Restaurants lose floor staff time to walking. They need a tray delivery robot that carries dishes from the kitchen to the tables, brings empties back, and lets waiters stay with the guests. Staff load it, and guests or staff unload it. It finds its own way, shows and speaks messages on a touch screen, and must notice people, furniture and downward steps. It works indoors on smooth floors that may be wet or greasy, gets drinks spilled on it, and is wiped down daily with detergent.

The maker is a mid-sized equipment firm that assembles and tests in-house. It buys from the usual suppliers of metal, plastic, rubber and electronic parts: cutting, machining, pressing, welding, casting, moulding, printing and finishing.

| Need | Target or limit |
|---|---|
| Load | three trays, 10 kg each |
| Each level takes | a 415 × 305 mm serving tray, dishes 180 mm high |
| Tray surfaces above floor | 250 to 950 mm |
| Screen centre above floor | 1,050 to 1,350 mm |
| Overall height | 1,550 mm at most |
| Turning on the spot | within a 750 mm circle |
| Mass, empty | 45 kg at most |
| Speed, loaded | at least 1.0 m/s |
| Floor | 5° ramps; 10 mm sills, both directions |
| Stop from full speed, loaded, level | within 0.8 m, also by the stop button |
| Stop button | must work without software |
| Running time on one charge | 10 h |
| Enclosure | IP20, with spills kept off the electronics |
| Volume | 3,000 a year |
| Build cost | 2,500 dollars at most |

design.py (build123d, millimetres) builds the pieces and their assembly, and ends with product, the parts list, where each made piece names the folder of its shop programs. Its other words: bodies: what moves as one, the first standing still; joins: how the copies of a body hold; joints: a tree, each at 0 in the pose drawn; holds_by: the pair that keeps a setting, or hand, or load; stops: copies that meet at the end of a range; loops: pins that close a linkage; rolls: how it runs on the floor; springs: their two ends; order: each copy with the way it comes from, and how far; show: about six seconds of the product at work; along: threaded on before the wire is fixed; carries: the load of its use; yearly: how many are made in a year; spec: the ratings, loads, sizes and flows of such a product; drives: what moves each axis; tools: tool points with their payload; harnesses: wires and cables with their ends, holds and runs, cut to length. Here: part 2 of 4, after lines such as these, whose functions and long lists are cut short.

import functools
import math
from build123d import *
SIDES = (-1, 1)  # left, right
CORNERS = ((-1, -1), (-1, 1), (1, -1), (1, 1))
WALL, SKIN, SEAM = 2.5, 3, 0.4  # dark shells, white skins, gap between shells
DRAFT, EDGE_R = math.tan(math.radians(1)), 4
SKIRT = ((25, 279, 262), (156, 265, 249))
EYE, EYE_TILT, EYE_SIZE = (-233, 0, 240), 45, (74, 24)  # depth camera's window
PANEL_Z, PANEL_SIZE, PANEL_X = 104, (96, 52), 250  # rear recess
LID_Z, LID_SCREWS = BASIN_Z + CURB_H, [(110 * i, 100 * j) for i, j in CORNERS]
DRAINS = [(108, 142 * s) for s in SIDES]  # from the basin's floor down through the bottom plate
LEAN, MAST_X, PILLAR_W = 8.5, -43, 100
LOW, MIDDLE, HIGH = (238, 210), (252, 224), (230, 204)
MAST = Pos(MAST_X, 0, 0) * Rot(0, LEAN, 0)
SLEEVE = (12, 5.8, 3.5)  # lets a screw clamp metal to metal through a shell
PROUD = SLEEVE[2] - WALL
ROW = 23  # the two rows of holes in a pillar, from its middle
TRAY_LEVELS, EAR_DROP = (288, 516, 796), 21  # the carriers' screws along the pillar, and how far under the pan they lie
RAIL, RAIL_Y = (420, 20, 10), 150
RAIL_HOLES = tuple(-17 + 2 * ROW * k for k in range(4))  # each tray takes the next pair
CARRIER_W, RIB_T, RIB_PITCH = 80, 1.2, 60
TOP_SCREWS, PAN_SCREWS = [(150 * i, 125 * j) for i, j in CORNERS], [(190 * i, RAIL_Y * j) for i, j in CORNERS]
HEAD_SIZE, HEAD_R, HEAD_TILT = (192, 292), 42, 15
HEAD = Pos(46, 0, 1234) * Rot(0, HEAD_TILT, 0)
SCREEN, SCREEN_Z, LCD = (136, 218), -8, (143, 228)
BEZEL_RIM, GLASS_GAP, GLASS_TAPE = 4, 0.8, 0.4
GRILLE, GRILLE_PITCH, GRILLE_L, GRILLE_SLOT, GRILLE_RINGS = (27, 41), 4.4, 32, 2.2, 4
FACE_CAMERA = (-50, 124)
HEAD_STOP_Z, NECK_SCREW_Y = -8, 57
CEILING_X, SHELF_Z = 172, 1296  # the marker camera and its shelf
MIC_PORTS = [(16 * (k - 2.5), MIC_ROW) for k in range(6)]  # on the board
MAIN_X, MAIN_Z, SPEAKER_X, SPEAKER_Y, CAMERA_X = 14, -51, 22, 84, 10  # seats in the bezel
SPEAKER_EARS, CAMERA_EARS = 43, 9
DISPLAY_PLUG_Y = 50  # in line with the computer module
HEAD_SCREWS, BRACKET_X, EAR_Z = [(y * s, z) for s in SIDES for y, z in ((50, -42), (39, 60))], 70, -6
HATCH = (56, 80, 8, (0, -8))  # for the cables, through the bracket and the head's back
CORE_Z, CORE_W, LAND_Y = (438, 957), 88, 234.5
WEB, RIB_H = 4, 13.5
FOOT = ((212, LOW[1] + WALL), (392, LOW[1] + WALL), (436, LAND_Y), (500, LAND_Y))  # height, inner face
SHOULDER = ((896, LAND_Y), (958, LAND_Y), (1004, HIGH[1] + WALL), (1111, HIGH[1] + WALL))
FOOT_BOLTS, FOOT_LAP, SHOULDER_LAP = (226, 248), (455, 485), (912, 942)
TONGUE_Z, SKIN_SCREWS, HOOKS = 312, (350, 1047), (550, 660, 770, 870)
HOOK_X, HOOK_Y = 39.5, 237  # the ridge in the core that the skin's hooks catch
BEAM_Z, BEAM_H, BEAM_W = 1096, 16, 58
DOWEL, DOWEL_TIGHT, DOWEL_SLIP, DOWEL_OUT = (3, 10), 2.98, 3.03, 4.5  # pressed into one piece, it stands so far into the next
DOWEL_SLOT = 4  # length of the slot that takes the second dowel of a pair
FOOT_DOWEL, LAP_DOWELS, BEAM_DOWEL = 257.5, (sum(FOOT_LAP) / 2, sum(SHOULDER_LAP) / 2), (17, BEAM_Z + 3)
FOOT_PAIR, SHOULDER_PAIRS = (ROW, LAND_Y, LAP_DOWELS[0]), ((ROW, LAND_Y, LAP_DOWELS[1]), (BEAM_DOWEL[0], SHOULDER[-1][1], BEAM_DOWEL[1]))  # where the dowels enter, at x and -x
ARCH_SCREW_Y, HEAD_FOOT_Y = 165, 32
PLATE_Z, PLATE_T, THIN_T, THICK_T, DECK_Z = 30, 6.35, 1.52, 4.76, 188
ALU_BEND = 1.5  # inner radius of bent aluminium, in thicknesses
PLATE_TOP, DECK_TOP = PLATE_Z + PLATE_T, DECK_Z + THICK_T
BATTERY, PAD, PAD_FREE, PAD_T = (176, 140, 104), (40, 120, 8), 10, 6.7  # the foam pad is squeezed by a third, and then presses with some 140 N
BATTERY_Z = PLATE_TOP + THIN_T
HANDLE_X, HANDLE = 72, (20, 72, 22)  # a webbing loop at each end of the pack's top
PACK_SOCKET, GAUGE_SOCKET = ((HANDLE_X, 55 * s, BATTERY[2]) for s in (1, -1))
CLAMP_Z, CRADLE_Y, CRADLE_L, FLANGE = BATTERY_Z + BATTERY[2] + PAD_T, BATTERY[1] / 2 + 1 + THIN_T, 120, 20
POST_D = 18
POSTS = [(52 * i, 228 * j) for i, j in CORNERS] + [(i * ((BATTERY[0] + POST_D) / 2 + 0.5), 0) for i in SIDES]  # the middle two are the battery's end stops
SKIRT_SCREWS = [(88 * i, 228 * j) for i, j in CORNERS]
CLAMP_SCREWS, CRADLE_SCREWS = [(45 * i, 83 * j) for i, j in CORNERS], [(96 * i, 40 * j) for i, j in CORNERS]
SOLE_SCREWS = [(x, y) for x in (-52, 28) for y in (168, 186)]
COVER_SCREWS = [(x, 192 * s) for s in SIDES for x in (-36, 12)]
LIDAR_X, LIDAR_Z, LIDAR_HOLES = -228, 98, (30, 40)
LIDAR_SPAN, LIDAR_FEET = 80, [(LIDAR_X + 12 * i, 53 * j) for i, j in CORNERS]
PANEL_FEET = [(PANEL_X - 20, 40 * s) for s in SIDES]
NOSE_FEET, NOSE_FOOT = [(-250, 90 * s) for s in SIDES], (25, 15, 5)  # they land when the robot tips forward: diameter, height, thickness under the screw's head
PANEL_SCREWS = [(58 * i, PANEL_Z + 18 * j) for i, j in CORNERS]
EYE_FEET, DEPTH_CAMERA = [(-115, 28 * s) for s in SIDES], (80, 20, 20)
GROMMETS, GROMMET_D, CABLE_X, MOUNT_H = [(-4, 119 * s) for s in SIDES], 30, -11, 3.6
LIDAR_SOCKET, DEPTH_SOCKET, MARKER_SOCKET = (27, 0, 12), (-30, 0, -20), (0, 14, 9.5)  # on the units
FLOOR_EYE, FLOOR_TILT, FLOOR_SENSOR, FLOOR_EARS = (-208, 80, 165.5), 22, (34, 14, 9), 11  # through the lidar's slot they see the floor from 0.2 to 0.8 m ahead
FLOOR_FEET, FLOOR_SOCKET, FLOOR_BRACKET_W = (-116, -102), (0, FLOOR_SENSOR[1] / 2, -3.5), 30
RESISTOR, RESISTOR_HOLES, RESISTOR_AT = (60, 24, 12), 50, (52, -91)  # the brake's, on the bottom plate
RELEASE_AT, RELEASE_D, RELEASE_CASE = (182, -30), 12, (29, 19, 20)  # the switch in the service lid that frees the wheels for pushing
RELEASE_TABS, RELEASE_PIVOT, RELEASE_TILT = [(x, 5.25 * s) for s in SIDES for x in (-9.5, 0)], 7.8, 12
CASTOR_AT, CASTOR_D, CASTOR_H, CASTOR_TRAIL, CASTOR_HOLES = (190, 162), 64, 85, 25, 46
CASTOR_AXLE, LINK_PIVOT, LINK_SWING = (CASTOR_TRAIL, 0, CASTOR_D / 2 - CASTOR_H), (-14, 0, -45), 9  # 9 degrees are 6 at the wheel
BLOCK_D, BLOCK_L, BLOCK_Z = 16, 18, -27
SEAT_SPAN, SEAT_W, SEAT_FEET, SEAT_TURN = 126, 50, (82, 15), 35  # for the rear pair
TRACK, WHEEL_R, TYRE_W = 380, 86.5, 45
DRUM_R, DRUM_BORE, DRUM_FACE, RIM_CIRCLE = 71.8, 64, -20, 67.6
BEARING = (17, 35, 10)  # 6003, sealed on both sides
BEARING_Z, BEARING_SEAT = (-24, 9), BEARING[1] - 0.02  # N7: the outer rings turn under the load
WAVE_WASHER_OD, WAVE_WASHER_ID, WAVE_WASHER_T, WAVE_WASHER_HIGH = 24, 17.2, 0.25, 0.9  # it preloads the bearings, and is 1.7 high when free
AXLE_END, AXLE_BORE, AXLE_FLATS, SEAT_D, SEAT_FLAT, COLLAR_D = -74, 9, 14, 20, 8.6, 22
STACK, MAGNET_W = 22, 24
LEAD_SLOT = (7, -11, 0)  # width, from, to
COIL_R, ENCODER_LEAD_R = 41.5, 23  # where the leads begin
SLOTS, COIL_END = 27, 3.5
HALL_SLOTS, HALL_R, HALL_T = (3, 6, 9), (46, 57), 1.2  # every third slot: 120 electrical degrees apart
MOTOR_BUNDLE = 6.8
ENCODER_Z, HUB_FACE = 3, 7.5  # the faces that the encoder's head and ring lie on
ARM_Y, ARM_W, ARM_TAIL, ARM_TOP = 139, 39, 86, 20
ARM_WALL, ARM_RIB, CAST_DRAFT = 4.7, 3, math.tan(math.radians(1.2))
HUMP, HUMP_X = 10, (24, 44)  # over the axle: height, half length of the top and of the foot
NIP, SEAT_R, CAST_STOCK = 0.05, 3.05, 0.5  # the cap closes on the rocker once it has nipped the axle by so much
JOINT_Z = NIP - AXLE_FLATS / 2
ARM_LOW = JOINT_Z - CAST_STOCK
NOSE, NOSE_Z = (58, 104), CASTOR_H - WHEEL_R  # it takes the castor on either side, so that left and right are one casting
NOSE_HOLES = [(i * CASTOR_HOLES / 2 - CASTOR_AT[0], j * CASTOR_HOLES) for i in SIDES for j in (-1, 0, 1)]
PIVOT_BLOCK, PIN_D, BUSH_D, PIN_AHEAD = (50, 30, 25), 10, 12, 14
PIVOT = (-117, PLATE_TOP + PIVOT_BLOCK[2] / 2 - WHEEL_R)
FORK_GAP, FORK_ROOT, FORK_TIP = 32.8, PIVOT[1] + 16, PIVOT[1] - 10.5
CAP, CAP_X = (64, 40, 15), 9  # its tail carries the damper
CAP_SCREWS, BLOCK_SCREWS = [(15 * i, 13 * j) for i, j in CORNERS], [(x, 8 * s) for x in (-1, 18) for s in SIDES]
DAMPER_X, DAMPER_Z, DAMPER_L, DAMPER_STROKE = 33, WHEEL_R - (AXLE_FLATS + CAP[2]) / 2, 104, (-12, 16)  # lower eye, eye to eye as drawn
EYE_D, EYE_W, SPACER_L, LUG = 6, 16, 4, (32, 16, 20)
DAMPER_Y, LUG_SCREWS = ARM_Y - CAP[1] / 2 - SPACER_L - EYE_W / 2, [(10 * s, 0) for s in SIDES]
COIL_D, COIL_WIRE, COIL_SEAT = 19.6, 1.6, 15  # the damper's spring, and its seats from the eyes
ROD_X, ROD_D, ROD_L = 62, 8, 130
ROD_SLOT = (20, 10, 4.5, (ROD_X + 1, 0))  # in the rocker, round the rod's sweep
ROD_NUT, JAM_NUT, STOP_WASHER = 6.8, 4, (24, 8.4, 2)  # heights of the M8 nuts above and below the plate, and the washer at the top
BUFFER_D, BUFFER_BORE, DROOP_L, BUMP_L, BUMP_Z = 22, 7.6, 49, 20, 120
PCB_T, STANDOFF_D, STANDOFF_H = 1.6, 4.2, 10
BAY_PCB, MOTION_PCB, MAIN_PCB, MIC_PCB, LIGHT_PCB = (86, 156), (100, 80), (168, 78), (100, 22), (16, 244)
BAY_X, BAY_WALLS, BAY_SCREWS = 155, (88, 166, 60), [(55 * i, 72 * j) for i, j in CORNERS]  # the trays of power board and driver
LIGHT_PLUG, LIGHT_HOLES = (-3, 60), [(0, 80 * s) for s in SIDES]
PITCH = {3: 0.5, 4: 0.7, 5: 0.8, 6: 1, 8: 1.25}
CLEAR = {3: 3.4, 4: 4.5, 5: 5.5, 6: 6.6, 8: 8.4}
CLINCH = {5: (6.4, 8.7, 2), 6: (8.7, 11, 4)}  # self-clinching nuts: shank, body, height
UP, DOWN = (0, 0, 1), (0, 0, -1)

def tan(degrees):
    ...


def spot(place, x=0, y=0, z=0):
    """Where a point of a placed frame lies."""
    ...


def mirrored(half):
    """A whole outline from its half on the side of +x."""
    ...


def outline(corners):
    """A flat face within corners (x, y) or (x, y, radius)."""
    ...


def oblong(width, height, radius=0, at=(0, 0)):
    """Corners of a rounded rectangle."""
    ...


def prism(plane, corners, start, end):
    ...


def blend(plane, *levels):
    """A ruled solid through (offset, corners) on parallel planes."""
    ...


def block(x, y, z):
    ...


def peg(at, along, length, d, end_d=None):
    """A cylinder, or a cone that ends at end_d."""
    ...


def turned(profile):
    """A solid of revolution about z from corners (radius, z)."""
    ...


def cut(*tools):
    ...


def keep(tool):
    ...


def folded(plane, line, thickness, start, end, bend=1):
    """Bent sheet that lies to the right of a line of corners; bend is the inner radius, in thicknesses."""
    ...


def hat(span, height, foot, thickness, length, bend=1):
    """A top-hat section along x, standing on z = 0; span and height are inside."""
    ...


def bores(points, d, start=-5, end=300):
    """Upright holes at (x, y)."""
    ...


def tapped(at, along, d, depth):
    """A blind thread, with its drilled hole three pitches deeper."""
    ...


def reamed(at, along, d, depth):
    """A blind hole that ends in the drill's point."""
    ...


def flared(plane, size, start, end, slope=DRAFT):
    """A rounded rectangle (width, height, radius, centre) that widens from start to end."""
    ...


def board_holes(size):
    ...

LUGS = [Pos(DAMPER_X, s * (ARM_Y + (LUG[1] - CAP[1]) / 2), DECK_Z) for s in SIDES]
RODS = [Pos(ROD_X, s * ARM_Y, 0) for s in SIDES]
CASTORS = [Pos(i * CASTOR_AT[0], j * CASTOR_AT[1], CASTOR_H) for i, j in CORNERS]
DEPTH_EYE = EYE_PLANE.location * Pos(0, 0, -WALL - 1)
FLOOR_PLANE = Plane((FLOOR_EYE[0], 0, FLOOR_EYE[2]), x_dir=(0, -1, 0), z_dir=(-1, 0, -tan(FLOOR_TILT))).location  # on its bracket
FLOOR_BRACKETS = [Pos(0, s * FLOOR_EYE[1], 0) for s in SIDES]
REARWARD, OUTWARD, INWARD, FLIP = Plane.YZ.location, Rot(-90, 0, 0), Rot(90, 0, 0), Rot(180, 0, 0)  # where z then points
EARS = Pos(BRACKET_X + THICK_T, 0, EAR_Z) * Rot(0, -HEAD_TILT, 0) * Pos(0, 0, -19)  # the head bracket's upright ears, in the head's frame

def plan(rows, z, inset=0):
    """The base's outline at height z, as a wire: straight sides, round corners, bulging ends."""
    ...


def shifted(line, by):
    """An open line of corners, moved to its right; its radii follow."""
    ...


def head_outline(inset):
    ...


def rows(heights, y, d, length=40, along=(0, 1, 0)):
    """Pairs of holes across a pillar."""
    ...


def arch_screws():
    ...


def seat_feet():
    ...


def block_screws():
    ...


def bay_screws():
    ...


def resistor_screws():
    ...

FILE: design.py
def lug_screws():
    return [spot(lug, *p)[:2] for lug in LUGS for p in LUG_SCREWS]


def floor_feet():
    return [spot(bracket, x)[:2] for bracket in FLOOR_BRACKETS for x in FLOOR_FEET]


def make_bottom_plate():
    """Castors, hub motors, lidar and motor driver come out downward through its openings."""
    wheel = mirrored([(WHEEL_R + 5, TRACK / 2 - 28, 8), (WHEEL_R + 5, TRACK / 2 + 27, 8)])
    front, rear = (CAP_X + s * (CAP[0] / 2 + 4) for s in SIDES)
    well = [(rear, ARM_Y - 31, 6), (rear, wheel[0][1], 6), *wheel, (front, wheel[0][1], 6), (front, ARM_Y - 31, 6)]
    with BuildPart() as plate:
        extrude(Face(plan(SKIRT, PLATE_TOP, WALL + 1)), PLATE_T, DOWN)
        cut(*bores([spot(castor)[:2] for castor in CASTORS], SEAT_SPAN - 4), *bores(DRAINS, 18.5))
        cut(*(prism(Plane.XY, [(x, s * y, r) for x, y, r in well], 0, 50) for s in SIDES), prism(Plane.XY, oblong(60, LIDAR_SPAN + 8, 4, (LIDAR_X, 0)), 0, 50))
        cut(prism(Plane.XY, oblong(BAY_WALLS[0] + 2, BAY_WALLS[1] + 2, 1, (-BAY_X, 0)), 0, 50))
        cut(*bores([*POSTS, *block_screws()], CLEAR[6]), *bores([spot(rod)[:2] for rod in RODS], CLEAR[8]), *bores(resistor_screws(), 4))
        cut(*bores([*(spot(foot)[:2] for foot in seat_feet()), *PANEL_FEET, *NOSE_FEET], 5), *bores([*SKIRT_SCREWS, *LIDAR_FEET, *CRADLE_SCREWS, *(spot(place)[:2] for place in bay_screws())], 4))
    return plate.part


def make_board_tray():
    """Its walls keep the wheels' spray off the board."""
    length, width, height = BAY_WALLS
    with BuildPart() as tray:
        add(folded(Plane.YZ, mirrored([(width / 2, height), (width / 2, 0)]), THIN_T, -length / 2, length / 2))
        fillet(tray.edges().filter_by(Axis.Y).group_by(Axis.Z)[-1], 8)
        add([prism(Plane.XY, oblong(length + 8, BAY_PCB[1]), 0, THIN_T), *(prism(Plane.XY, oblong(2 * (x + 6), 13, 4, (0, y)), 0, THIN_T) for x, y in BAY_SCREWS[2:])])
        cut(*bores(BAY_SCREWS, CLEAR[4]), *bores(board_holes(BAY_PCB), STANDOFF_D))
    return tray.part


def make_castor_seat():
    height = CASTOR_H - PLATE_TOP
    with BuildPart() as seat:
        add(hat(SEAT_SPAN, height, 24, THICK_T, SEAT_W, ALU_BEND))
        add(prism(Plane.XY, mirrored([(SEAT_W / 2, -36), (46, 0, 16), (SEAT_W / 2, 36)]), height, height + THICK_T))
        for s in SIDES:  # one pattern for the left seat, one for the right
            with PolarLocations(CASTOR_HOLES / math.sqrt(2), 4, (45 - SEAT_TURN) * s):
                Hole(CLINCH[5][0] / 2)
        with GridLocations(2 * SEAT_FEET[1], 2 * SEAT_FEET[0], 2, 2):
            Hole(CLEAR[5] / 2)
    return seat.part


def make_post():
    length = DECK_Z - PLATE_TOP
    with BuildPart() as post:
        add(peg((0, 0, 0), UP, length, POST_D))
        cut(tapped((0, 0, 0), UP, 6, 16), tapped((0, 0, length), DOWN, 6, 16))
    return post.part


def make_deck():
    with BuildPart() as deck:
        add(prism(Plane.XY, mirrored([(70, -239, 8), (90, -135, 20), (124, -115, 12), (124, 115, 12), (90, 135, 20), (70, 239, 8)]), DECK_Z, DECK_TOP))
        cut(prism(Plane.XY, mirrored([(63, -94, 6), (89.5, -74, 6), (89.5, 74, 6), (63, 94, 6)]), 0, 200))  # the battery and its clamp pass through
        cut(*(prism(Plane.XY, oblong(24, 12, 5, (BAY_X + x + 6, y)), 0, 200) for x, y in board_holes(BAY_PCB)[:2]))  # a screwdriver's way to the power board
        cut(*bores(POSTS, CLEAR[6]), *bores(GROMMETS, GROMMET_D), *bores([*EYE_FEET, *floor_feet(), *LID_SCREWS], 4), *bores([*COVER_SCREWS, *lug_screws()], CLEAR[5]))
        cut(*bores([(x, s * y) for s in SIDES for x, y in SOLE_SCREWS], CLINCH[6][0]))
    return deck.part


def make_battery_cradle():
    line = mirrored([(CRADLE_Y + FLANGE, CLAMP_Z - THIN_T), (CRADLE_Y, CLAMP_Z - THIN_T), (CRADLE_Y, PLATE_TOP)])
    with BuildPart() as cradle:
        add(folded(Plane.YZ, line, THIN_T, -CRADLE_L / 2, CRADLE_L / 2))
        add([prism(Plane.XY, oblong(2 * (x + 8), 30, 5, (0, y)), PLATE_TOP, BATTERY_Z) for x, y in CRADLE_SCREWS[2:]])
        cut(*bores(CRADLE_SCREWS, CLEAR[4]), *bores(CLAMP_SCREWS, CLINCH[5][0]))
    return cradle.part


def make_battery_clamp():
    with BuildPart() as clamp:
        with BuildSketch():
            RectangleRounded(CRADLE_L, 2 * (CRADLE_Y + FLANGE), 6)
        extrude(amount=THIN_T)
        cut(*bores(CLAMP_SCREWS, CLEAR[5]), *bores(board_holes(MOTION_PCB), STANDOFF_D))
    return clamp.part


def make_battery_pad():
    """Drawn at its free thickness, into the battery"""
    with BuildPart() as pad:
        with BuildSketch():
            RectangleRounded(*PAD)
        extrude(amount=PAD_FREE)
    return pad.part


def make_lidar_bracket():
    with BuildPart() as bracket:
        add(hat(LIDAR_SPAN, LIDAR_Z - PLATE_Z, 19, THIN_T, 44))
        cut(*bores([(x - LIDAR_X, y) for x, y in LIDAR_FEET], CLEAR[4]))
        with GridLocations(*LIDAR_HOLES, 2, 2):
            Hole(CLEAR[3] / 2)
    return bracket.part


def make_panel_bracket():
    face = PANEL_X - WALL
    with BuildPart() as bracket:
        add(folded(Plane.XZ, [(face, PANEL_Z + 32), (face, PLATE_TOP), (face - 36, PLATE_TOP)], THICK_T, -65, 65, ALU_BEND))
        cut(prism(Plane.YZ, oblong(96, 44, 6, (0, PANEL_Z + 2)), face - 6, face + 1), *bores(PANEL_FEET, CLEAR[5]))
        cut(*(peg((face + 1, *p), (-1, 0, 0), 7, 3) for p in PANEL_SCREWS))
    return bracket.part


def depth_screws():
    return [DEPTH_EYE * Pos(12 * s, -DEPTH_CAMERA[1] / 2 - THICK_T, -DEPTH_CAMERA[2] / 2) * INWARD for s in SIDES]


def make_camera_bracket():
    x, _, z = spot(DEPTH_EYE, 0, -DEPTH_CAMERA[1] / 2 - THICK_T, -4)
    with BuildPart() as bracket:
        add(folded(Plane.XZ, [(EYE_FEET[0][0] + 9, DECK_TOP), (x + (z - DECK_TOP) * tan(EYE_TILT), DECK_TOP), (x, z)], THICK_T, -38, 38, ALU_BEND))
        cut(*bores(EYE_FEET, CLEAR[4]), *(place * peg((0, 0, 1), DOWN, 7, CLEAR[3]) for place in depth_screws()))
    return bracket.part


def floor_screws():
    return [FLOOR_PLANE * Pos(s * FLOOR_EARS, 0, -FLOOR_SENSOR[2] - THIN_T) * FLIP for s in SIDES]


def make_sensor_bracket():
    """It reaches forward from the deck and holds a floor sensor over the roof of the lidar's slot."""
    x, _, z = spot(FLOOR_PLANE, 0, -6, -FLOOR_SENSOR[2] - THIN_T)
    knee, tail = x - (DECK_TOP - z) * tan(FLOOR_TILT), FLOOR_FEET[1] + 7
    half = [(knee - 5, FLOOR_BRACKET_W / 2), (FLOOR_FEET[0] - 24, FLOOR_BRACKET_W / 2), (FLOOR_FEET[0] - 4, 10), (tail, 10, 3)]
    with BuildPart() as bracket:
        add(folded(Plane.XZ, [(tail + 1, DECK_TOP), (knee, DECK_TOP), (x, z)], THIN_T, -FLOOR_BRACKET_W, FLOOR_BRACKET_W))
        keep(prism(Plane.XY, half + [(p[0], -p[1], *p[2:]) for p in half[::-1]], 0, 200))
        cut(*bores([(x, 0) for x in FLOOR_FEET], CLEAR[4]), *(place * peg((0, 0, 1), DOWN, 4, CLEAR[3]) for place in floor_screws()))
    return bracket.part


def make_pillar_bracket(side):
    face, rise = FOOT[0][1], DOWEL[0] / 2
    top = lambda across, up=rise: spot(MAST, across, 0, FOOT_DOWEL + up)[::2]
    vee = lambda x: [top(x - rise * (1 + math.sqrt(2))), (*top(x, -rise * math.sqrt(2)), 1), top(x + rise * (1 + math.sqrt(2)))]  # a dowel of the foot settles in it
    with BuildPart() as bracket:
        add(folded(Plane.YZ, [(face, 280), (face, DECK_TOP), (157, DECK_TOP)], THICK_T, -63, 39))
        cut(prism(Plane.XY, [(-70, 190), (-50, 201), (-50, 220), (-70, 220)], 0, 300), prism(Plane.XY, [(46, 190), (28.5, 201), (28.5, 220), (46, 220)], 0, 300))
        cut(prism(Plane.XZ, [top(-60), *vee(-ROW), *vee(ROW), top(60), (60, 300), (-70, 300)], -300, 0))
        cut(prism(Plane.XZ, oblong(18, 100, 8, (CABLE_X, 184)), -300, 0))  # the cables' way into the pillar
        cut(*bores(SOLE_SCREWS, CLEAR[6]), *bores(COVER_SCREWS[2:], 4), *(MAST * hole for hole in rows(FOOT_BOLTS, 200, CLEAR[6])))
        if side < 0:
            mirror(about=Plane.XZ, mode=Mode.REPLACE)
    return bracket.part


def make_left_pillar_bracket():
    return make_pillar_bracket(-1)


def make_right_pillar_bracket():
    return make_pillar_bracket(1)


# Suspension


def rocker_body(wall=0, rib=0):
    """A channel that is open downward, with a hump over the axle, and its wide nose; inside, each has a wall of its own."""
    nose, roof, narrow = -CASTOR_AT[0], min(wall, WEB), HUMP * CAST_DRAFT
    arm = (ARM_TAIL - nose - 2 * rib, ARM_W - 2 * (wall + narrow), 7 - wall, ((ARM_TAIL + nose) / 2, 0))
    back = shifted(mirrored([(300, ARM_TOP), (HUMP_X[1], ARM_TOP, 10), (HUMP_X[0], ARM_TOP + HUMP, 10)]), -roof)
    with BuildPart() as body:
        add(flared(Plane.XY, arm, ARM_TOP + HUMP + 1 - roof, FORK_TIP - 5 - wall, CAST_DRAFT))
        add(flared(Plane.XY, (NOSE[0] - 2 * rib, NOSE[1] - 2 * rib, 6 - rib, (nose, 0)), ARM_TOP + 1 - roof, FORK_TIP - 5 - wall, CAST_DRAFT))
        cut(prism(Plane.XZ, [*back, (-300, 100), (300, 100)], -120, 120))
        fillet([e for e in body.edges() if e.bounding_box().min.Z > 0 and (abs(e.center().Y) > 1 or abs(e.center().X) > ROD_X)], 1.5)
    return body.part


def under_rocker():
    """All that lies under its side view: the nose, the ears of the pivot, and the axle's seat with stock for the mill."""
    seat = mirrored([(BEARING[0] / 2 - 0.25, ARM_LOW), (BEARING[0] / 2 - 0.9, AXLE_FLATS / 2 - CAST_STOCK, SEAT_R - CAST_STOCK)])[::-1]
    ears = [(PIVOT[0] - 22, NOSE_Z, 12), (PIVOT[0] - 10, FORK_TIP, 10), (PIVOT[0] + 12, FORK_TIP, 10), (PIVOT[0] + 46, ARM_LOW, 8)]
    return prism(Plane.XZ, [(-300, -120), (-300, NOSE_Z), *ears, *seat, (200, ARM_LOW), (200, -120)], -120, 120)


def rod_slot():
    return flared(Plane.XY, ROD_SLOT, ARM_TOP, ARM_TOP - WEB - 1, 0.1)


def boss_cores(grow=0):
    """They thin the roots of the bosses from above."""
    core = lambda top, floor: turned([(0, top), (3.5 + grow, top), (2.8 + grow, floor - grow, 1), (0, floor - grow)])
    return [*(Pos(*p) * core(ARM_TOP + HUMP, ARM_TOP - 8) for p in CAP_SCREWS), *(Pos(*p) * core(ARM_TOP, ARM_TOP - 3.5) for p in NOSE_HOLES)]


def rocker_casting():
    span, low, high = ARM_W - ARM_WALL - 2, ARM_TOP - WEB, ARM_TOP + HUMP - WEB
    bosses = [*(((*p, NOSE_Z), 5, low) for p in NOSE_HOLES), *(((*p, ARM_LOW), 6, high) for p in CAP_SCREWS)]
    rib = lambda width, roof: mirrored([(width / 2, NOSE_Z), (width / 2 + 0.6, roof, 0.8), (width, roof), (width, roof + 1)])
    ribs = [(Pos(), span, rib(WEB, high)), (Pos(-CASTOR_AT[0], 0) * Rot(0, 0, 90), CASTOR_HOLES, rib(ARM_RIB, low)),
            *((Pos(-58 - 28 * k, 0) * Rot(0, 0, 30 * (-1) ** k), 1.2 * span, rib(ARM_RIB, low)) for k in range(4))]
    with BuildPart() as rocker:
        add(rocker_body())
        cut(rocker_body(ARM_WALL, ARM_RIB))
        add([place * prism(Plane.XZ, section, -length / 2, length / 2) for place, length, section in ribs])
        add([peg(tip, UP, roof + 0.5 - tip[2], 2 * d, 2.2 * d) for tip, d, roof in bosses])
        cut(under_rocker(), rod_slot(), *boss_cores(), *(peg(tip, UP, 2.3 * d, d - PITCH[d] - 0.3, d - PITCH[d] - 1.4) for tip, d, _ in bosses))
    return rocker.part


AXLE_SEAT, JOINT_X = BEARING[0] + 0.1, [CAP_X + s * (CAP[0] / 2 + 0.5) for s in SIDES]


def make_rocker():
    with BuildPart() as rocker:
        add(rocker_casting())
        cut(prism(Plane.XZ, mirrored([(AXLE_SEAT / 2, FORK_TIP), (AXLE_SEAT / 2, AXLE_FLATS / 2, SEAT_R)]), -ARM_W, ARM_W))
        cut(block(JOINT_X, (-ARM_W, ARM_W), (FORK_TIP, JOINT_Z)))
        cut(block((PIVOT[0] - 50, PIVOT[0] + 50), (-FORK_GAP / 2, FORK_GAP / 2), (FORK_TIP - 1, FORK_ROOT)))
        cut(*(tapped((*p, JOINT_Z), UP, 6, 12) for p in CAP_SCREWS), *(tapped((*p, NOSE_Z), UP, 5, 12) for p in NOSE_HOLES))
        cut(peg((PIVOT[0], -ARM_W, PIVOT[1]), (0, 1, 0), 2 * ARM_W, PIN_D))
    return rocker.part


def make_axle_cap():
    with BuildPart() as cap:
        with Locations((CAP_X, 0)):
            Box(*CAP, align=(Align.CENTER, Align.CENTER, Align.MAX))
        with Locations(CAP_SCREWS):
            Hole(CLEAR[6] / 2)
        cut(*(tapped((DAMPER_X, s * CAP[1] / 2, -CAP[2] / 2), (0, -s, 0), 5, 12) for s in SIDES))  # the damper goes on either side
    return cap.part


def make_damper_lug():
    """It hangs under the deck."""
    with BuildPart() as lug:
        Box(*LUG, align=(Align.CENTER, Align.CENTER, Align.MAX))
        cut(peg((0, -LUG[1], DAMPER_Z + DAMPER_L - DECK_Z), (0, 1, 0), 2 * LUG[1], 5), *(tapped((*p, 0), DOWN, 5, 13) for p in LUG_SCREWS))
    return lug.part


def make_pivot_block():
    _, width, height = PIVOT_BLOCK
    with BuildPart() as pivot:
        Box(*PIVOT_BLOCK, align=(Align.CENTER, Align.CENTER, Align.MIN))
        cut(peg((-PIN_AHEAD, -width, height / 2), (0, 1, 0), 2 * width, BUSH_D), *(tapped((*p, 0), UP, 6, 14) for p in BLOCK_SCREWS))
    return pivot.part


PIN_HALF = ARM_W / 2 + 1.5
PIN_GROOVE = (8, -PIN_HALF - 1.7, -PIN_HALF - 0.6)  # for a DIN 6799 clip: diameter, from, to
PIN_PROFILE = [(PIN_D / 2 - 0.62, -PIN_HALF - 4.5), (PIN_D / 2 - 0.02, -PIN_HALF - 3.9), (PIN_D / 2 - 0.02, PIN_HALF), (6.5, PIN_HALF), (6.5, PIN_HALF + 2)]


def make_pivot_pin():
    d, start, end = PIN_GROOVE
    with BuildPart() as pin:
        add(turned([(0, PIN_PROFILE[0][1]), *PIN_PROFILE, (0, PIN_PROFILE[-1][1])]))
        cut(turned([(d / 2, start), (PIN_D, start), (PIN_D, end), (d / 2, end)]))
    return pin.part


def tube(outer, inner, length):
    with BuildPart() as part:
        with BuildSketch():
            Circle(outer / 2)
            Circle(inner / 2, mode=Mode.SUBTRACT)
        extrude(amount=length)
    return part.part


def make_droop_buffer():
    return tube(BUFFER_D, BUFFER_BORE, DROOP_L)


def make_bump_buffer():
    return tube(BUFFER_D, BUFFER_BORE, BUMP_L)


# Hub motors

JOURNAL_R, STATOR_R = BEARING[0] / 2 - 0.005, SEAT_D / 2 + 0.025  # g6 under the standing inner rings, a press fit under the stator
AXLE_TIP, CLAMP_END = BEARING_Z[1] + BEARING[2], ARM_Y + CAP[1] / 2 - TRACK / 2
CLAMP_START, RUN_OUT = CLAMP_END - CAP[1], 6.35  # the flats run out in a radius on both sides of the clamp, so that the wheel cannot work out
COLLAR_Z = BEARING_Z[0] + BEARING[2] + WAVE_WASHER_HIGH
AXLE_INNER = [(JOURNAL_R - 0.6, AXLE_END), (JOURNAL_R - 0.03, AXLE_END + 0.6), (JOURNAL_R - 0.03, BEARING_Z[0] - 1), (JOURNAL_R, BEARING_Z[0]),
              (JOURNAL_R, COLLAR_Z), (COLLAR_D / 2, COLLAR_Z)]
AXLE_OUTER = [(JOURNAL_R - 0.6, AXLE_TIP), (JOURNAL_R, AXLE_TIP - 0.6), (JOURNAL_R, BEARING_Z[1]), (STATOR_R - 0.4, BEARING_Z[1]), (STATOR_R, BEARING_Z[1] - 0.8),
              (STATOR_R, -STACK / 2), (COLLAR_D / 2, -STACK / 2)]


def make_axle():
    width, start, end = LEAD_SLOT
    with BuildPart() as axle:
        add(turned([(0, AXLE_TIP), *AXLE_OUTER, *AXLE_INNER[::-1], (AXLE_BORE / 2, AXLE_END), (AXLE_BORE / 2, end - 1), (0, end - 1 + 0.3 * AXLE_BORE)]))
        cut(*(prism(Plane.YZ, oblong(20, CAP[1] + 2 * RUN_OUT, RUN_OUT, (s * (AXLE_FLATS / 2 + 10), CLAMP_END - CAP[1] / 2)), -10, 10) for s in SIDES))
        cut(block((SEAT_FLAT, 12), (-10, 10), (-STACK / 2, AXLE_TIP)))  # keys the stator
        cut(prism(Plane.YZ, oblong(width, end - start, width / 2, (0, (start + end) / 2)), 2, 12))  # lets the leads into the bore
    return axle.part


def rim_screws():
    return [(RIM_CIRCLE * math.cos(k * math.pi / 3), RIM_CIRCLE * math.sin(k * math.pi / 3)) for k in range(6)]


def drum_r(z):
    return DRUM_R - DRAFT * (z - DRUM_FACE)

def drum_casting():
    """With half a millimetre of stock on the rim's face and bore, and in the bearing's seat."""
    face, boss_face, seat = DRUM_FACE - 0.5, HUB_FACE - 0.5, BEARING[1] / 2
    with BuildPart() as drum:
        add(turned([(0, 25), (19, 25, 3), (24, 22, 3), (drum_r(22), 22, 3), (drum_r(face), face), (DRUM_BORE - 0.3, face), (DRUM_BORE - 1.5, 19, 1.5), (22.6, 19, 1.5), (22, boss_face),
                    (seat - 0.3, boss_face), (seat - 0.9, AXLE_TIP - 0.5, 0.8), (15, AXLE_TIP - 0.5), (14.6, 22, 1), (0, 22)]))
        with PolarLocations(0, 8):
            add(flared(Plane.XY, (43, 2, 0, (42.5, 0)), 16, 19.5, 0.12))
    return drum.part


def make_drum():
    with BuildPart() as drum:
        add(drum_casting())
        cut(turned([(0, DRUM_FACE - 5), (80, DRUM_FACE - 5), (80, DRUM_FACE), (DRUM_BORE + 0.4, DRUM_FACE), (DRUM_BORE, DRUM_FACE + 0.4), (DRUM_BORE, MAGNET_W / 2),
                    (40, MAGNET_W / 2), (40, HUB_FACE), (BEARING_SEAT / 2 + 0.5, HUB_FACE), (BEARING_SEAT / 2, HUB_FACE + 0.5), (BEARING_SEAT / 2, AXLE_TIP), (0, AXLE_TIP)]))
        cut(*(tapped((*p, DRUM_FACE), UP, 3, 8) for p in rim_screws()))
    return drum.part


PLATE_BACK, SPIGOT_R, SPIGOT_END = DRUM_FACE - 4, DRUM_BORE - 0.03, DRUM_FACE + 3


def side_plate_casting():
    face, boss_face, seat = DRUM_FACE + 0.5, BEARING_Z[0] + BEARING[2], BEARING[1] / 2
    with BuildPart() as plate:
        add(turned([(14.4, PLATE_BACK - 3), (21, PLATE_BACK - 3, 2), (24, PLATE_BACK, 2), (DRUM_R - 0.1, PLATE_BACK), (DRUM_R - 0.4, face), (SPIGOT_R + 0.7, face, 0.6),
                    (SPIGOT_R + 0.4, SPIGOT_END), (61, SPIGOT_END), (60.5, PLATE_BACK + 3, 1), (22.4, PLATE_BACK + 3, 1.5),
                    (21.9, boss_face), (seat - 0.3, boss_face), (seat - 0.9, BEARING_Z[0] + 0.5, 0.8), (14.8, BEARING_Z[0] + 0.5)]))
    return plate.part


def make_side_plate():
    floor, mouth, seat = BEARING_Z[0], BEARING_Z[0] + BEARING[2], BEARING_SEAT / 2
    with BuildPart() as plate:
        add(side_plate_casting())
        cut(turned([(SPIGOT_R, DRUM_FACE), (80, DRUM_FACE), (80, SPIGOT_END + 1), (SPIGOT_R - 1.5, SPIGOT_END + 1), (SPIGOT_R, SPIGOT_END - 0.5)]))
        cut(turned([(0, floor), (seat, floor), (seat, mouth - 0.5), (seat + 1.5, mouth + 1), (0, mouth + 1)]))
        cut(*bores(rim_screws(), 3.2, -30))
    return plate.part


def make_tyre():
    half = TYRE_W / 2
    with BuildPart() as tyre:
        add(turned([(drum_r(-half) + 0.03, -half), (WHEEL_R, -half, 9), (WHEEL_R, half, 9), (drum_r(half) + 0.03, half)]))
        for s in SIDES:
            with PolarLocations(0, 24, 3.75 * s):
                add(block((WHEEL_R - 2.5, WHEEL_R + 1), (-1.5, 1.5), (3 * s, half * s)), mode=Mode.SUBTRACT)
    return tyre.part


# Mast frame


def comb(y):
    """Section of the die-cast feet and shoulders: a web with four ribs; cables run between the middle two."""
    top, root = y + RIB_H, y + WEB
    return mirrored([(36, y), (35.4, top, 0.8), (32.8, top, 0.8), (32.2, root, 1.2), (12.9, root, 1.2), (12.3, top, 0.8), (9.7, top, 0.8), (9.1, root, 1.2)])


def ribbed_casting(stations, slopes, notch):
    (start, y0), (end, y1) = stations[0], stations[-1]
    with BuildPart() as casting:
        add(blend(Plane.XY, *((z, comb(y)) for z, y in stations)))
        cut(prism(Plane.YZ, [(y0 - 1, start), (y0 + 19, start + 20 * slopes[0]), (y0 + 19, start - 5), (y0 - 1, start - 5)], -40, 40))
        cut(prism(Plane.YZ, [(y1 - 1, end), (y1 + 19, end - 20 * slopes[1]), (y1 + 19, end + 5), (y1 - 1, end + 5)], -40, 40))
        cut(flared(Plane.XZ, (13, 2 * notch[1], 5, (0, notch[0])), -min(y0, y1) + 1, -min(y0, y1) - WEB - 1, 0.1))
    return casting.part


def dowel_seats(x, y, z):
    """A reamed hole locates the casting on one dowel; a slot as wide, in line with the hole, clocks it on the other."""
    return [peg((-x, y - 1, z), (0, 1, 0), WEB + 2, DOWEL_SLIP), prism(Plane.XZ, oblong(DOWEL_SLOT, DOWEL_SLIP, DOWEL_SLIP / 2, (x, z)), -y - WEB - 1, 1 - y)]


def foot_casting():
    top = FOOT[0][1] + RIB_H
    with BuildPart() as foot:
        add(ribbed_casting(FOOT, (0.05, 0.05), (FOOT[0][0], 24)))
        for heights, d in ((FOOT_BOLTS, 6), (TRAY_LEVELS[:1], 5), ((TONGUE_Z,), 4)):
            add([peg((i * ROW, top, z), (0, -1, 0), RIB_H - 1, d + 4.5, d + 6) for z in heights for i in SIDES])
            cut(*(peg((i * ROW, top, z), (0, -1, 0), RIB_H, d - PITCH[d] - 0.3, d - PITCH[d] - 1.6) for z in heights for i in SIDES))
    return foot.part


def make_pillar_foot():
    with BuildPart() as foot:
        add(foot_casting())
        cut(*rows(FOOT_BOLTS, 205, 6), *rows(TRAY_LEVELS[:1], 205, 5), *rows([TONGUE_Z], 205, 4), *rows(SKIN_SCREWS[:1], 205, 4.2), *rows(FOOT_LAP, 205, CLEAR[5]))
        cut(*rows([FOOT_DOWEL], 205, DOWEL_TIGHT), *dowel_seats(*FOOT_PAIR))
    return foot.part


def shoulder_casting():
    return ribbed_casting(SHOULDER, (0.05, 0.3), (SHOULDER[-1][0], 30))


def make_shoulder():
    with BuildPart() as shoulder:
        add(shoulder_casting())
        cut(*rows([*SHOULDER_LAP, BEAM_Z + BEAM_H / 2], 200, CLEAR[5]), *rows(SKIN_SCREWS[1:], 200, 4.2))
        cut(*(seat for pair in SHOULDER_PAIRS for seat in dowel_seats(*pair)))
    return shoulder.part


def core_section():
    """An open channel with two thick lands for threads, and a ridge in each flange for the skin's hooks."""
    y, half, top = MIDDLE[1] + WALL, CORE_W / 2, MIDDLE[0] - SKIN
    return mirrored([(half, y, 1), (half, top, 0.5), (half - 3, top, 0.5), (half - 3, HOOK_Y + 3), (HOOK_X, HOOK_Y + 1), (HOOK_X, HOOK_Y), (half - 3, HOOK_Y), (half - 3, y + 4, 1),
                     (ROW + 6, y + 4, 1), (ROW + 6, LAND_Y, 0.5), (ROW - 6, LAND_Y, 0.5), (ROW - 6, y + 4, 1)])


def make_pillar_core():
    with BuildPart() as core:
        add(prism(Plane.XY, core_section(), *CORE_Z))
        cut(*rows([*FOOT_LAP, *SHOULDER_LAP, *TRAY_LEVELS[1:]], 220, 5), *rows(LAP_DOWELS, 220, DOWEL_TIGHT))
    return core.part


def beam_section():
    top = BEAM_Z + BEAM_H
    return mirrored([(BEAM_W / 2, BEAM_Z, 1), (BEAM_W / 2, top, 1), (ROW - 6, top, 1), (ROW - 6, BEAM_Z + 6, 2)])


def make_crossbeam():
    half = SHOULDER[-1][1]
    with BuildPart() as beam:
        add(prism(Plane.XZ, beam_section(), -half, half))
        cut(*(tapped((i * ROW, j * half, BEAM_Z + BEAM_H / 2), (0, -j, 0), 5, 15) for i, j in CORNERS))
        cut(*(reamed((i * BEAM_DOWEL[0], j * half, BEAM_DOWEL[1]), (0, -j, 0), DOWEL_TIGHT, 8) for i, j in CORNERS))
        cut(*bores(arch_screws(), 4.8, 1000, 1200), *bores([(i * ROW, j * HEAD_FOOT_Y) for i, j in CORNERS], CLEAR[5], 1000, 1200))
    return beam.part


def make_head_bracket():
    """Drawn in the head's frame: a foot on the crossbeam, a level shelf for the marker camera, and two upright ears for the rear housing."""
    mast, level = HEAD.inverse() * MAST, HEAD.inverse()

    def heel(end, slope):
        return BRACKET_X, end[1] + (BRACKET_X - end[0]) * tan(slope)

    toe, lip = spot(mast, BEAM_W / 2 + 4, 0, BEAM_Z + BEAM_H)[::2], spot(level, CEILING_X + 17, 0, SHELF_Z)[::2]
    back = BRACKET_X + THICK_T
    with BuildPart() as bracket:
        add(folded(Plane.XZ, [toe, heel(toe, HEAD_TILT - LEAN), heel(lip, HEAD_TILT), lip], THICK_T, -66, 66))
        keep(prism(Plane.YZ, mirrored([(46, -130), (46, -95), (58, -60), (58, -35), (47, -35), (47, EAR_Z + 6), (66, EAR_Z + 6), (66, 22), (47, 45), (47, 68), (25, 74), (25, 120)]), 0, 200))
        for s in SIDES:
            add(folded(Plane.XZ, [(back, EAR_Z + 8), (back, EAR_Z), spot(EARS, z=-5)[::2]], THICK_T, s * 52, s * 66))
        cut(prism(Plane.YZ, oblong(*HATCH), 60, 80))
        cut(*(peg((60, y, z), (1, 0, 0), 20, 4.8) for y, z in HEAD_SCREWS), *(EARS * peg((1, s * NECK_SCREW_Y, 0), (-1, 0, 0), 7, 3) for s in SIDES))
        cut(*(mast * peg((i * ROW, j * HEAD_FOOT_Y, BEAM_Z), UP, BEAM_H + 6, 5) for i, j in CORNERS), *(level * peg((CEILING_X, 19 * s, SHELF_Z + 1), DOWN, 7, 3) for s in SIDES))
    return bracket.part


def make_carrier(half):
    with BuildPart() as carrier:
        add(folded(Plane.YZ, mirrored([(half, -EAR_DROP - 13), (half, 0)])[::-1], THICK_T, -CARRIER_W / 2, CARRIER_W / 2, ALU_BEND))
        fillet(carrier.edges().filter_by(Axis.Y).group_by(Axis.Z)[0], 6)
        with GridLocations(2 * ROW, 2 * RAIL_Y, 2, 2):
            Hole(CLEAR[5] / 2)
        cut(*(prism(Plane.XY, oblong(44, 110, 12, (0, 66 * s)), -5, 1) for s in SIDES))
        cut(*(Pos(0, 0, -EAR_DROP) * Rot(0, LEAN, 0) * hole for hole in rows([0], -250, CLEAR[5], 500)))
    return carrier.part


def make_narrow_carrier():
    return make_carrier(LOW[1] - PROUD)


def make_wide_carrier():
    return make_carrier(MIDDLE[1] - PROUD)


def make_tray_rail():
    with BuildPart() as rail:
        Box(*RAIL, align=(Align.CENTER, Align.CENTER, Align.MIN))
        cut(*bores([(x, 0) for x in (*RAIL_HOLES, PAN_SCREWS[0][0], PAN_SCREWS[-1][0])], 5))
    return rail.part


# Bare boards


def board(size, holes=None, d=3.2):
    with BuildPart() as pcb:
        with BuildSketch():
            RectangleRounded(*size, 2)
            with Locations(holes or board_holes(size)):
                Circle(d / 2, mode=Mode.SUBTRACT)
        extrude(amount=PCB_T)
    return pcb.part


def make_power_board():
    return board(BAY_PCB)


def make_driver_board():
    return board(BAY_PCB)


def make_motion_board():
    return board(MOTION_PCB)


def make_main_board():
    return board(MAIN_PCB)


def make_microphone_board():
    return board(MIC_PCB, MIC_PORTS, 0.5)


def make_light_board():
    return board(LIGHT_PCB, LIGHT_HOLES)


# Bought units


def make_stator():
    """27 wound teeth on a hub whose bore has a flat, with a window through which the leads reach the axle"""
    with BuildPart() as stator:
        with BuildSketch():
            Circle(57.5)
            Circle(55, mode=Mode.SUBTRACT)
            with PolarLocations(56, SLOTS, 180 / SLOTS):
                Rectangle(6, 2.4, mode=Mode.SUBTRACT)
            with PolarLocations(47.5, SLOTS):
                Rectangle(17, 5)
        extrude(amount=STACK / 2, both=True)
        add(turned([(0, -STACK / 2), (16, -STACK / 2), (16, -2), (34, -2), (34, -STACK / 2), (40, -STACK / 2), (40, STACK / 2), (34, STACK / 2), (34, 2), (16, 2), (16, ENCODER_Z), (0, ENCODER_Z)]))
        with PolarLocations(0, SLOTS):
            add(prism(Plane.YZ, oblong(9, STACK + 2 * COIL_END, COIL_END), COIL_R, 54))
        cut(keyed_bore(SEAT_D), block((0, 17), (-LEAD_SLOT[0] / 2, LEAD_SLOT[0] / 2), (-STACK, -2)), *bores([(ENCODER_LEAD_R, 0)], 13))
    return stator.part


HALL_ANGLES, HALL_Z = [360 * (k + 0.5) / SLOTS for k in HALL_SLOTS], -STACK / 2 - COIL_END - HALL_T / 2


def make_hall_board():
    """An arc on the ends of the coils, with three Hall sensors that stand in the mouths of the slots."""
    section = Plane.XZ * outline(oblong(HALL_R[1] - HALL_R[0], HALL_T, 0, (sum(HALL_R) / 2, HALL_Z)))
    with BuildPart() as hall:
        add(Rot(0, 0, HALL_ANGLES[0] - 10) * Solid.revolve(section, HALL_ANGLES[-1] - HALL_ANGLES[0] + 20, Axis.Z))
        add([Rot(0, 0, angle) * block((55.2, 56.8), (-1.1, 1.1), (HALL_Z, 4 - STACK / 2)) for angle in HALL_ANGLES])
    return hall.part


def keyed_bore(d):
    """Fits over the axle's seat and its flat."""
    with BuildPart() as bore:
        with BuildSketch():
            Circle(d / 2)
            split(bisect_by=Plane.YZ.offset(SEAT_FLAT + 0.03), keep=Keep.BOTTOM)
        extrude(amount=STACK, both=True)
    return bore.part


def make_magnet_ring():
    """A steel yoke lined with 30 magnets"""
    with BuildPart() as ring:
        with BuildSketch():
            Circle(DRUM_BORE - 0.03)
            Circle(61, mode=Mode.SUBTRACT)
            with PolarLocations(59.8, 30):
                Rectangle(3.4, 11)
        extrude(amount=MAGNET_W / 2, both=True)
    return ring.part


def make_encoder_head():
    with BuildPart() as head:
        add(peg((0, 0, 0), UP, 2, 52))
        cut(keyed_bore(SEAT_D + 0.1))
    return head.part


def make_encoder_ring():
    """Its spigot centres it in the mouth of the bearing's seat."""
    with BuildPart() as ring:
        add(turned([(16, -1.5), (22, -1.5), (22, 0), (BEARING_SEAT / 2 - 0.03, 0), (BEARING_SEAT / 2 - 0.03, 1.3), (16, 1.3)]))
    return ring.part


def make_inner_ring():
    return tube(22.8, BEARING[0], BEARING[2])


def make_outer_ring():
    """With its seals, which lie under the faces."""
    with BuildPart() as ring:
        add(tube(BEARING[1], 23, BEARING[2]))
        cut(peg((0, 0, 0), UP, 0.4, 30), peg((0, 0, BEARING[2]), DOWN, 0.4, 30))
    return ring.part


def wave_washer_helper(radius):
    turns = [math.radians(10 * i) for i in range(36)]
    wave = (WAVE_WASHER_HIGH - WAVE_WASHER_T) / 2
    return Edge.make_spline([(radius * math.cos(a), radius * math.sin(a), wave + wave * math.cos(3 * a)) for a in turns], periodic=True)


def make_wave_washer_washer():
    with BuildPart() as washer:
        sheet = Face.make_surface_from_curves(wave_washer_helper(WAVE_WASHER_ID / 2), wave_washer_helper(WAVE_WASHER_OD / 2))  # the waved underside
        extrude(sheet, amount=WAVE_WASHER_T, dir=(0, 0, 1))
    return washer.part


def make_sleeve():
    """Its chamfered end stands out of the shell."""
    outer, inner, length = SLEEVE
    with BuildPart() as sleeve:
        add(turned([(inner / 2, 0), (outer / 2, 0), (outer / 2, length - 0.8), (outer / 2 - 0.8, length), (inner / 2, length)]))
    return sleeve.part


def make_dowel():
    with BuildPart() as dowel:
        add(peg((0, 0, 0), UP, DOWEL[1], DOWEL[0]))
        chamfer(dowel.edges().filter_by(GeomType.CIRCLE), 0.3)
    return dowel.part


def make_bush():
    with BuildPart() as bush:
        add(turned([(PIN_D / 2 + 0.01, 1), (9, 1), (9, 0), (BUSH_D / 2, 0), (BUSH_D / 2, -9), (PIN_D / 2 + 0.01, -9)]))
    return bush.part


def make_stop_rod():
    with BuildPart() as rod:
        add(peg((0, 0, 0), DOWN, ROD_L, ROD_D))
    return rod.part


def make_clip():
    with BuildPart() as clip:
        add(tube(16, PIN_GROOVE[0], 1))
        cut(block((0, 9), (-3.4, 3.4), (-1, 2)))
    return clip.part


def make_castor_plate():
    with BuildPart() as plate:
        add(prism(Plane.XY, oblong(60, 60, 6), -2.5, 0))
        with GridLocations(CASTOR_HOLES, CASTOR_HOLES, 2, 2):
            Hole(3)
        add(turned([(0, -1), (17, -1), (21, -6.5), (5, -6.5), (5, -14.2), (7, -14.2), (5, -16), (0, -16)]))  # upper race and king pin
    return plate.part


def rivet(at, half):
    """An 8 mm pin along y with a head at each end."""
    return [Pos(at) * solid for solid in (peg((0, -half, 0), (0, 1, 0), 2 * half, 8), *(peg((0, half * s, 0), (0, s, 0), 1.2, 12, 9) for s in SIDES))]


def make_castor_fork():
    x, _, z = LINK_PIVOT
    wall = x - BLOCK_L
    with BuildPart() as fork:
        add(folded(Plane.YZ, mirrored([(14, z - 12), (14, -14)]), 2.5, -50, 50))
        keep(prism(Plane.XZ, [(wall - 2.5, -10), (wall - 2.5, BLOCK_Z - 10), (x + 3, z - 12, 8), (16, -10)], -30, 30))
        add([block((wall - 2.5, wall), (-14, 14), (BLOCK_Z - 10, -13)), block((x + 2.2, x + 4.7), (-10, 10), (-21, -13))])  # the block's seat, and the link's stop
        add(peg((0, 0, -11.6), UP, 4.7, 46, 42))  # lower race
        cut(peg((0, 0, 0), DOWN, 20, 10.2))
        add(rivet(LINK_PIVOT, 16.5))
    return fork.part


def make_castor_link():
    (x, _, z), (trail, _, axle), top = LINK_PIVOT, CASTOR_AXLE, BLOCK_Z + 9
    cheek = [(x, top), (x, z + 9), (x - 9, z + 3, 5), (x - 6, z - 8, 5), (trail + 7, axle - 9, 7), (trail + 9, axle + 6, 7), (x + 12, z + 9, 6), (x + 6, top)]
    with BuildPart() as link:
        add([*(prism(Plane.XZ, cheek, 11.6 * s, 13.8 * s) for s in SIDES), block((x, x + 2.2), (-12, 12), (z + 9, top)), *rivet(CASTOR_AXLE, 13.8)])
        cut(peg((x, -20, z), (0, 1, 0), 40, 8.2))
    return link.part


def make_castor_spring():
    with BuildPart() as spring:
        add(peg((0, 0, 0), UP, BLOCK_L, BLOCK_D))
    return spring.part


def make_castor_wheel():
    r = CASTOR_D / 2
    with BuildPart() as wheel:
        half = [(4.1, 11.4), (9, 11.4), (9, 5), (22, 5), (23, 11), (r, 11, 5)]
        add(turned(half + [(p[0], -p[1], *p[2:]) for p in half[::-1]]))
    return wheel.part


def damper_half(profile, z):
    """A turned part with a bushed eye at that height."""
    with BuildPart() as half:
        add([turned(profile), peg((0, 0.1 - EYE_W / 2, z), (0, 1, 0), EYE_W - 0.2, 2 * EYE_D)])
        cut(peg((0, -EYE_W, z), (0, 1, 0), 2 * EYE_W, EYE_D + 0.06))
    return half.part


def make_damper_body():
    seat, mouth = DAMPER_L - COIL_SEAT, DAMPER_L - 64
    return damper_half([(0, DAMPER_L - 4), (4, DAMPER_L - 4), (7.5, seat + 6), (7.5, seat + 3), (10.2, seat + 3), (10.2, seat), (7.5, seat), (7.5, mouth, 1.5), (2.05, mouth), (2.05, seat), (0, seat)], DAMPER_L)


def make_damper_rod():
    return damper_half([(0, 4), (4, 4), (4, COIL_SEAT - 5), (10.2, COIL_SEAT - 2), (10.2, COIL_SEAT), (7.5, COIL_SEAT), (7.5, COIL_SEAT + 3), (2, COIL_SEAT + 3), (2, 68), (0, 68)], 0)


def make_damper_spring():
    return tube(COIL_D, COIL_D - 2 * COIL_WIRE, DAMPER_L - 2 * COIL_SEAT)


def make_damper_screw():
    """ISO 7379; the shoulder seats on z = 0."""
    length = SPACER_L + EYE_W
    with BuildPart() as part:
        add(turned([(0, -9.5), (2, -9.5), (2.5, -9), (2.5, -2.4), (1.93, -2.4), (1.93, 0), (EYE_D / 2, 0), (EYE_D / 2, length), (5, length), (5, length + 4.5, 0.5), (0, length + 4.5)]))
        with BuildSketch(Plane.XY.offset(length + 4.5)):
            RegularPolygon(1.5, 6, major_radius=False)
        extrude(amount=-2.4, mode=Mode.SUBTRACT)
    return part.part


def make_brake_resistor():
    """Its leads leave toward +x."""
    with BuildPart() as resistor:
        add([prism(Plane.XY, oblong(*RESISTOR[:2], 2), 0, 2), prism(Plane.YZ, mirrored([(RESISTOR[1] / 2, 1), (RESISTOR[1] / 2, RESISTOR[2], 2)]), 5 - RESISTOR_HOLES / 2, RESISTOR_HOLES / 2 - 5)])
        cut(*bores([(x - RESISTOR_AT[0], y - RESISTOR_AT[1]) for x, y in resistor_screws()], CLEAR[4]))
    return resistor.part


def make_release_switch():
    length, width, depth = RELEASE_CASE
    with BuildPart() as switch:
        add([prism(Plane.XY, oblong(length, width, 1), -depth, 0), turned([(0, 0), (RELEASE_D / 2, 0), (RELEASE_D / 2, 12, 0.8), (4.35, 12), (4.35, 3), (0, 3)])])
        add([block((x - 0.4, x + 0.4), (y - 3.15, y + 3.15), (-depth - 8, -depth)) for x, y in RELEASE_TABS])  # 6.3 mm tabs
        cut(block((RELEASE_D / 2 - 0.9, RELEASE_D), (-0.95, 0.95), (0, 13)))  # keyway
    return switch.part


def make_release_lever():
    with BuildPart() as lever:
        Sphere(4.3)
        add(turned([(0, 0), (1.8, 0), (2.7, 17.5, 2.3), (0, 17.5)]))
    return lever.part


def make_floor_sensor():
    """It looks along z."""
    width, height, depth = FLOOR_SENSOR
    with BuildPart() as sensor:
        add(prism(Plane.XY, oblong(width, height, 3), -depth, 0))
        cut(prism(Plane.XY, oblong(8, 4, 1), -0.4, 1), *bores([(s * FLOOR_EARS, 0) for s in SIDES], 3, -depth, 6 - depth))
        with Locations(FLOOR_SOCKET):
            Box(5.2, 6.2, 4.4, mode=Mode.SUBTRACT)  # JST GH 3
    return sensor.part


def make_battery():
    with BuildPart() as pack:
        Box(*BATTERY, align=(Align.CENTER, Align.CENTER, Align.MIN))
        fillet(pack.edges(), 5)
        width, span, rise = HANDLE
        with GridLocations(2 * HANDLE_X, 0, 2, 1):
            add(folded(Plane.YZ, mirrored([(span / 2, BATTERY[2] - 1), (span / 2, BATTERY[2] + rise)]), 1.5, -width / 2, width / 2, 8))
        with Locations(PACK_SOCKET):
            Box(8.6, 15.9, 16.4, mode=Mode.SUBTRACT)  # XT60
            with GridLocations(0, 7.2, 1, 2):
                add(Pos(0, 0, -9) * tube(5.6, 3.5, 8.5))
        with Locations(GAUGE_SOCKET):
            Box(4.7, 12, 9.2, mode=Mode.SUBTRACT)  # JST PH 5
    return pack.part


def make_lidar():
    with BuildPart() as lidar:
        add(prism(Plane.XY, oblong(54, 54, 8), 0, 25))
        add(turned([(0, 25), (24, 25), (24, 36), (23, 37), (22, 55, 3), (0, 55)]))
        with GridLocations(*LIDAR_HOLES, 2, 2):
            Hole(1.5, 7)
        with Locations(LIDAR_SOCKET):
            Box(6.2, 6.4, 4.4, mode=Mode.SUBTRACT)  # JST GH 4
    return lidar.part


def make_depth_camera():
    with BuildPart() as camera:
        add(prism(Plane.XY, oblong(*DEPTH_CAMERA[:2], 6), -DEPTH_CAMERA[2], 0))
        cut(*bores([(x, 0) for x in (-24, -6, 8, 24)], 8, -1))
        cut(*(peg((12 * s, -DEPTH_CAMERA[1] / 2, -DEPTH_CAMERA[2] / 2), (0, 1, 0), 7, 3) for s in SIDES))
        cut(Pos(DEPTH_SOCKET) * prism(Plane.XY, oblong(8.4, 2.6, 1.2), 0, 6.6))  # USB-C
    return camera.part


def make_front_camera():
    with BuildPart() as camera:
        add(prism(Plane.XY, oblong(26, 11, 1), 0, 1.2))
        add([peg((0, 0, 0), DOWN, 7.5, 7), block((-4, 4), (-3, 3), (1, 5))])
        cut(*bores([(s * CAMERA_EARS, 0) for s in SIDES], 2.4), block((-2.6, 2.6), (-3, -0.4), (1.6, 4.6)))  # JST SH 4
    return camera.part


def make_marker_camera():
    with BuildPart() as camera:
        add(prism(Plane.XY, oblong(28, 48, 4), 0, 2))
        add([prism(Plane.XY, oblong(28, 28, 3), 1, 14), turned([(0, 13), (9, 13), (9, 25), (7, 25), (5, 26), (0, 26.5)])])
        cut(*bores([(0, 19 * s) for s in SIDES], CLEAR[3]))
        with Locations(MARKER_SOCKET):
            Box(6.4, 6.2, 4.4, mode=Mode.SUBTRACT)  # JST GH 4
    return camera.part


def make_display():
    """Cover glass, touch film, LCD and a frame of foam tape as one bonded unit, in the head's frame."""
    edge = BEZEL_RIM + GLASS_GAP
    with BuildPart() as display:
        add(prism(Plane.YZ, head_outline(edge + 1), 2, 2 + GLASS_TAPE))
        cut(prism(Plane.YZ, head_outline(edge + 9), 0, 3))
        add(prism(Plane.YZ, head_outline(edge), 0.1, 2))
        add([prism(Plane.YZ, oblong(*LCD, 0, (0, SCREEN_Z)), 1.5, 7), block((6, 9.5), (DISPLAY_PLUG_Y - 13, DISPLAY_PLUG_Y + 13), (45, 51))])
        cut(prism(Plane.YZ, oblong(*SCREEN, 0, (0, SCREEN_Z)), 0, 0.25), peg((0, *FACE_CAMERA), (1, 0, 0), 3, 5))
        cut(block((7.9, 8.5), (DISPLAY_PLUG_Y - 10.5, DISPLAY_PLUG_Y + 10.5), (45, 48.2)))  # FFC 40
    return display.part


def make_aerial():
    with BuildPart() as aerial:
        add(prism(Plane.XY, oblong(40, 10, 1), 0, 0.4))
    return aerial.part


def make_speaker():
    """A boxed driver that sounds toward +y."""
    middle = GRILLE[0] - SPEAKER_X
    with BuildPart() as speaker:
        add(prism(Plane.XZ, oblong(32, 72, 6, (middle, 0)), -8, 10))
        add(prism(Plane.YZ, oblong(10, 2 * SPEAKER_EARS + 9, 4), 0, 2))
        cut(flared(Plane.XZ, (16, 52, 7, (middle, 0)), -5, -9, 1.2), *(peg((-1, 0, s * SPEAKER_EARS), (1, 0, 0), 4, 3.2) for s in SIDES))
    return speaker.part


def panel_unit(profile, tabs):
    """A round body for a 16 mm panel hole, with solder tabs behind."""
    with BuildPart() as unit:
        add(turned(profile))
        back = profile[-1][1]
        add([block((x - 1.4, x + 1.4), (y - 0.25, y + 0.25), (back - 6, back + 1)) for x, y in tabs])
    return unit.part


STOP_TABS, PAIR_TABS = [(4 * i, 3.5 * j) for i, j in CORNERS], [(-3.8, 0), (3.8, 0)]


def make_stop_body():
    return panel_unit([(0, 1), (5.1, 1), (5.1, 5), (10, 5), (10, 0), (8, 0), (8, -10), (7.3, -10), (7.3, -24), (0, -24)], STOP_TABS)


def make_stop_knob():
    with BuildPart() as knob:
        add(turned([(0, 4), (5, 4), (5, 8), (13, 8), (15, 10), (15, 17, 2), (8, 19, 20), (0, 19)]))
    return knob.part


def make_power_button():
    return panel_unit([(0, 2.3), (6, 2.3), (6, 1.5), (6.4, 1.5), (6.4, 2), (8, 2), (9, 1), (9, 0), (8, 0), (8, -10), (7.3, -10), (7.3, -24), (0, -24)], PAIR_TABS)


def make_charge_socket():
    return panel_unit([(0, -7), (6, -7), (6, 2.5), (9.5, 2.5), (9.5, 0), (8, 0), (8, -10), (7.3, -10), (7.3, -16), (0, -16)], PAIR_TABS)


def nut(d, flats, height):
    with BuildPart() as part:
        with BuildSketch():
            RegularPolygon(flats / 2, 6, major_radius=False)
            Circle(d / 2, mode=Mode.SUBTRACT)
        extrude(amount=height)
    return part.part


def make_lock_nut():
    with BuildPart() as part:
        add([nut(ROD_D, 13, ROD_NUT), turned([(ROD_D / 2, ROD_NUT), (6.1, ROD_NUT), (6.1, 9.2, 0.9), (ROD_D / 2, 9.2)])])
    return part.part


def clinch_nut(d):
    shank, body, height = CLINCH[d]
    with BuildPart() as part:
        add(turned([(d / 2, -0.9), (shank / 2, -0.9), (shank / 2, 0), (body / 2, 0), (body / 2, height), (d / 2, height)]))
    return part.part


def make_grommet():
    r = GROMMET_D / 2
    with BuildPart() as grommet:
        add(turned([(r - 2, -1.5, 1.4), (r + 2.5, -1.5, 1), (r + 2.5, 0), (r, 0), (r, THICK_T), (r + 2.5, THICK_T), (r + 2.5, THICK_T + 1.5, 1), (r - 2, THICK_T + 1.5, 1.4)]))
    return grommet.part


def make_lead_bush():
    with BuildPart() as bush:
        add(turned([(MOTOR_BUNDLE / 2, -1.5), (6, -1.5, 0.8), (6, 0), (AXLE_BORE / 2, 0), (AXLE_BORE / 2, 7.5), (MOTOR_BUNDLE / 2, 7.5)]))
    return bush.part


def make_nose_foot():
    """It hangs from z = 0, with the screw's head inside."""
    d, height, seat = NOSE_FOOT
    with BuildPart() as foot:
        add(turned([(CLEAR[5] / 2, 0), (d / 2, 0), (d / 2, -height, 3), (5.5, -height), (5.5, -seat), (CLEAR[5] / 2, -seat)]))
    return foot.part


def make_tie_mount():
    """The bundle runs along x."""
    with BuildPart() as mount:
        add([prism(Plane.XY, oblong(13, 13, 1.5), 0, 1), block((-4, 4), (-2.5, 2.5), (0.5, MOUNT_H))])
        cut(block((-2, 2), (-3, 3), (1, 2.5)))
    return mount.part
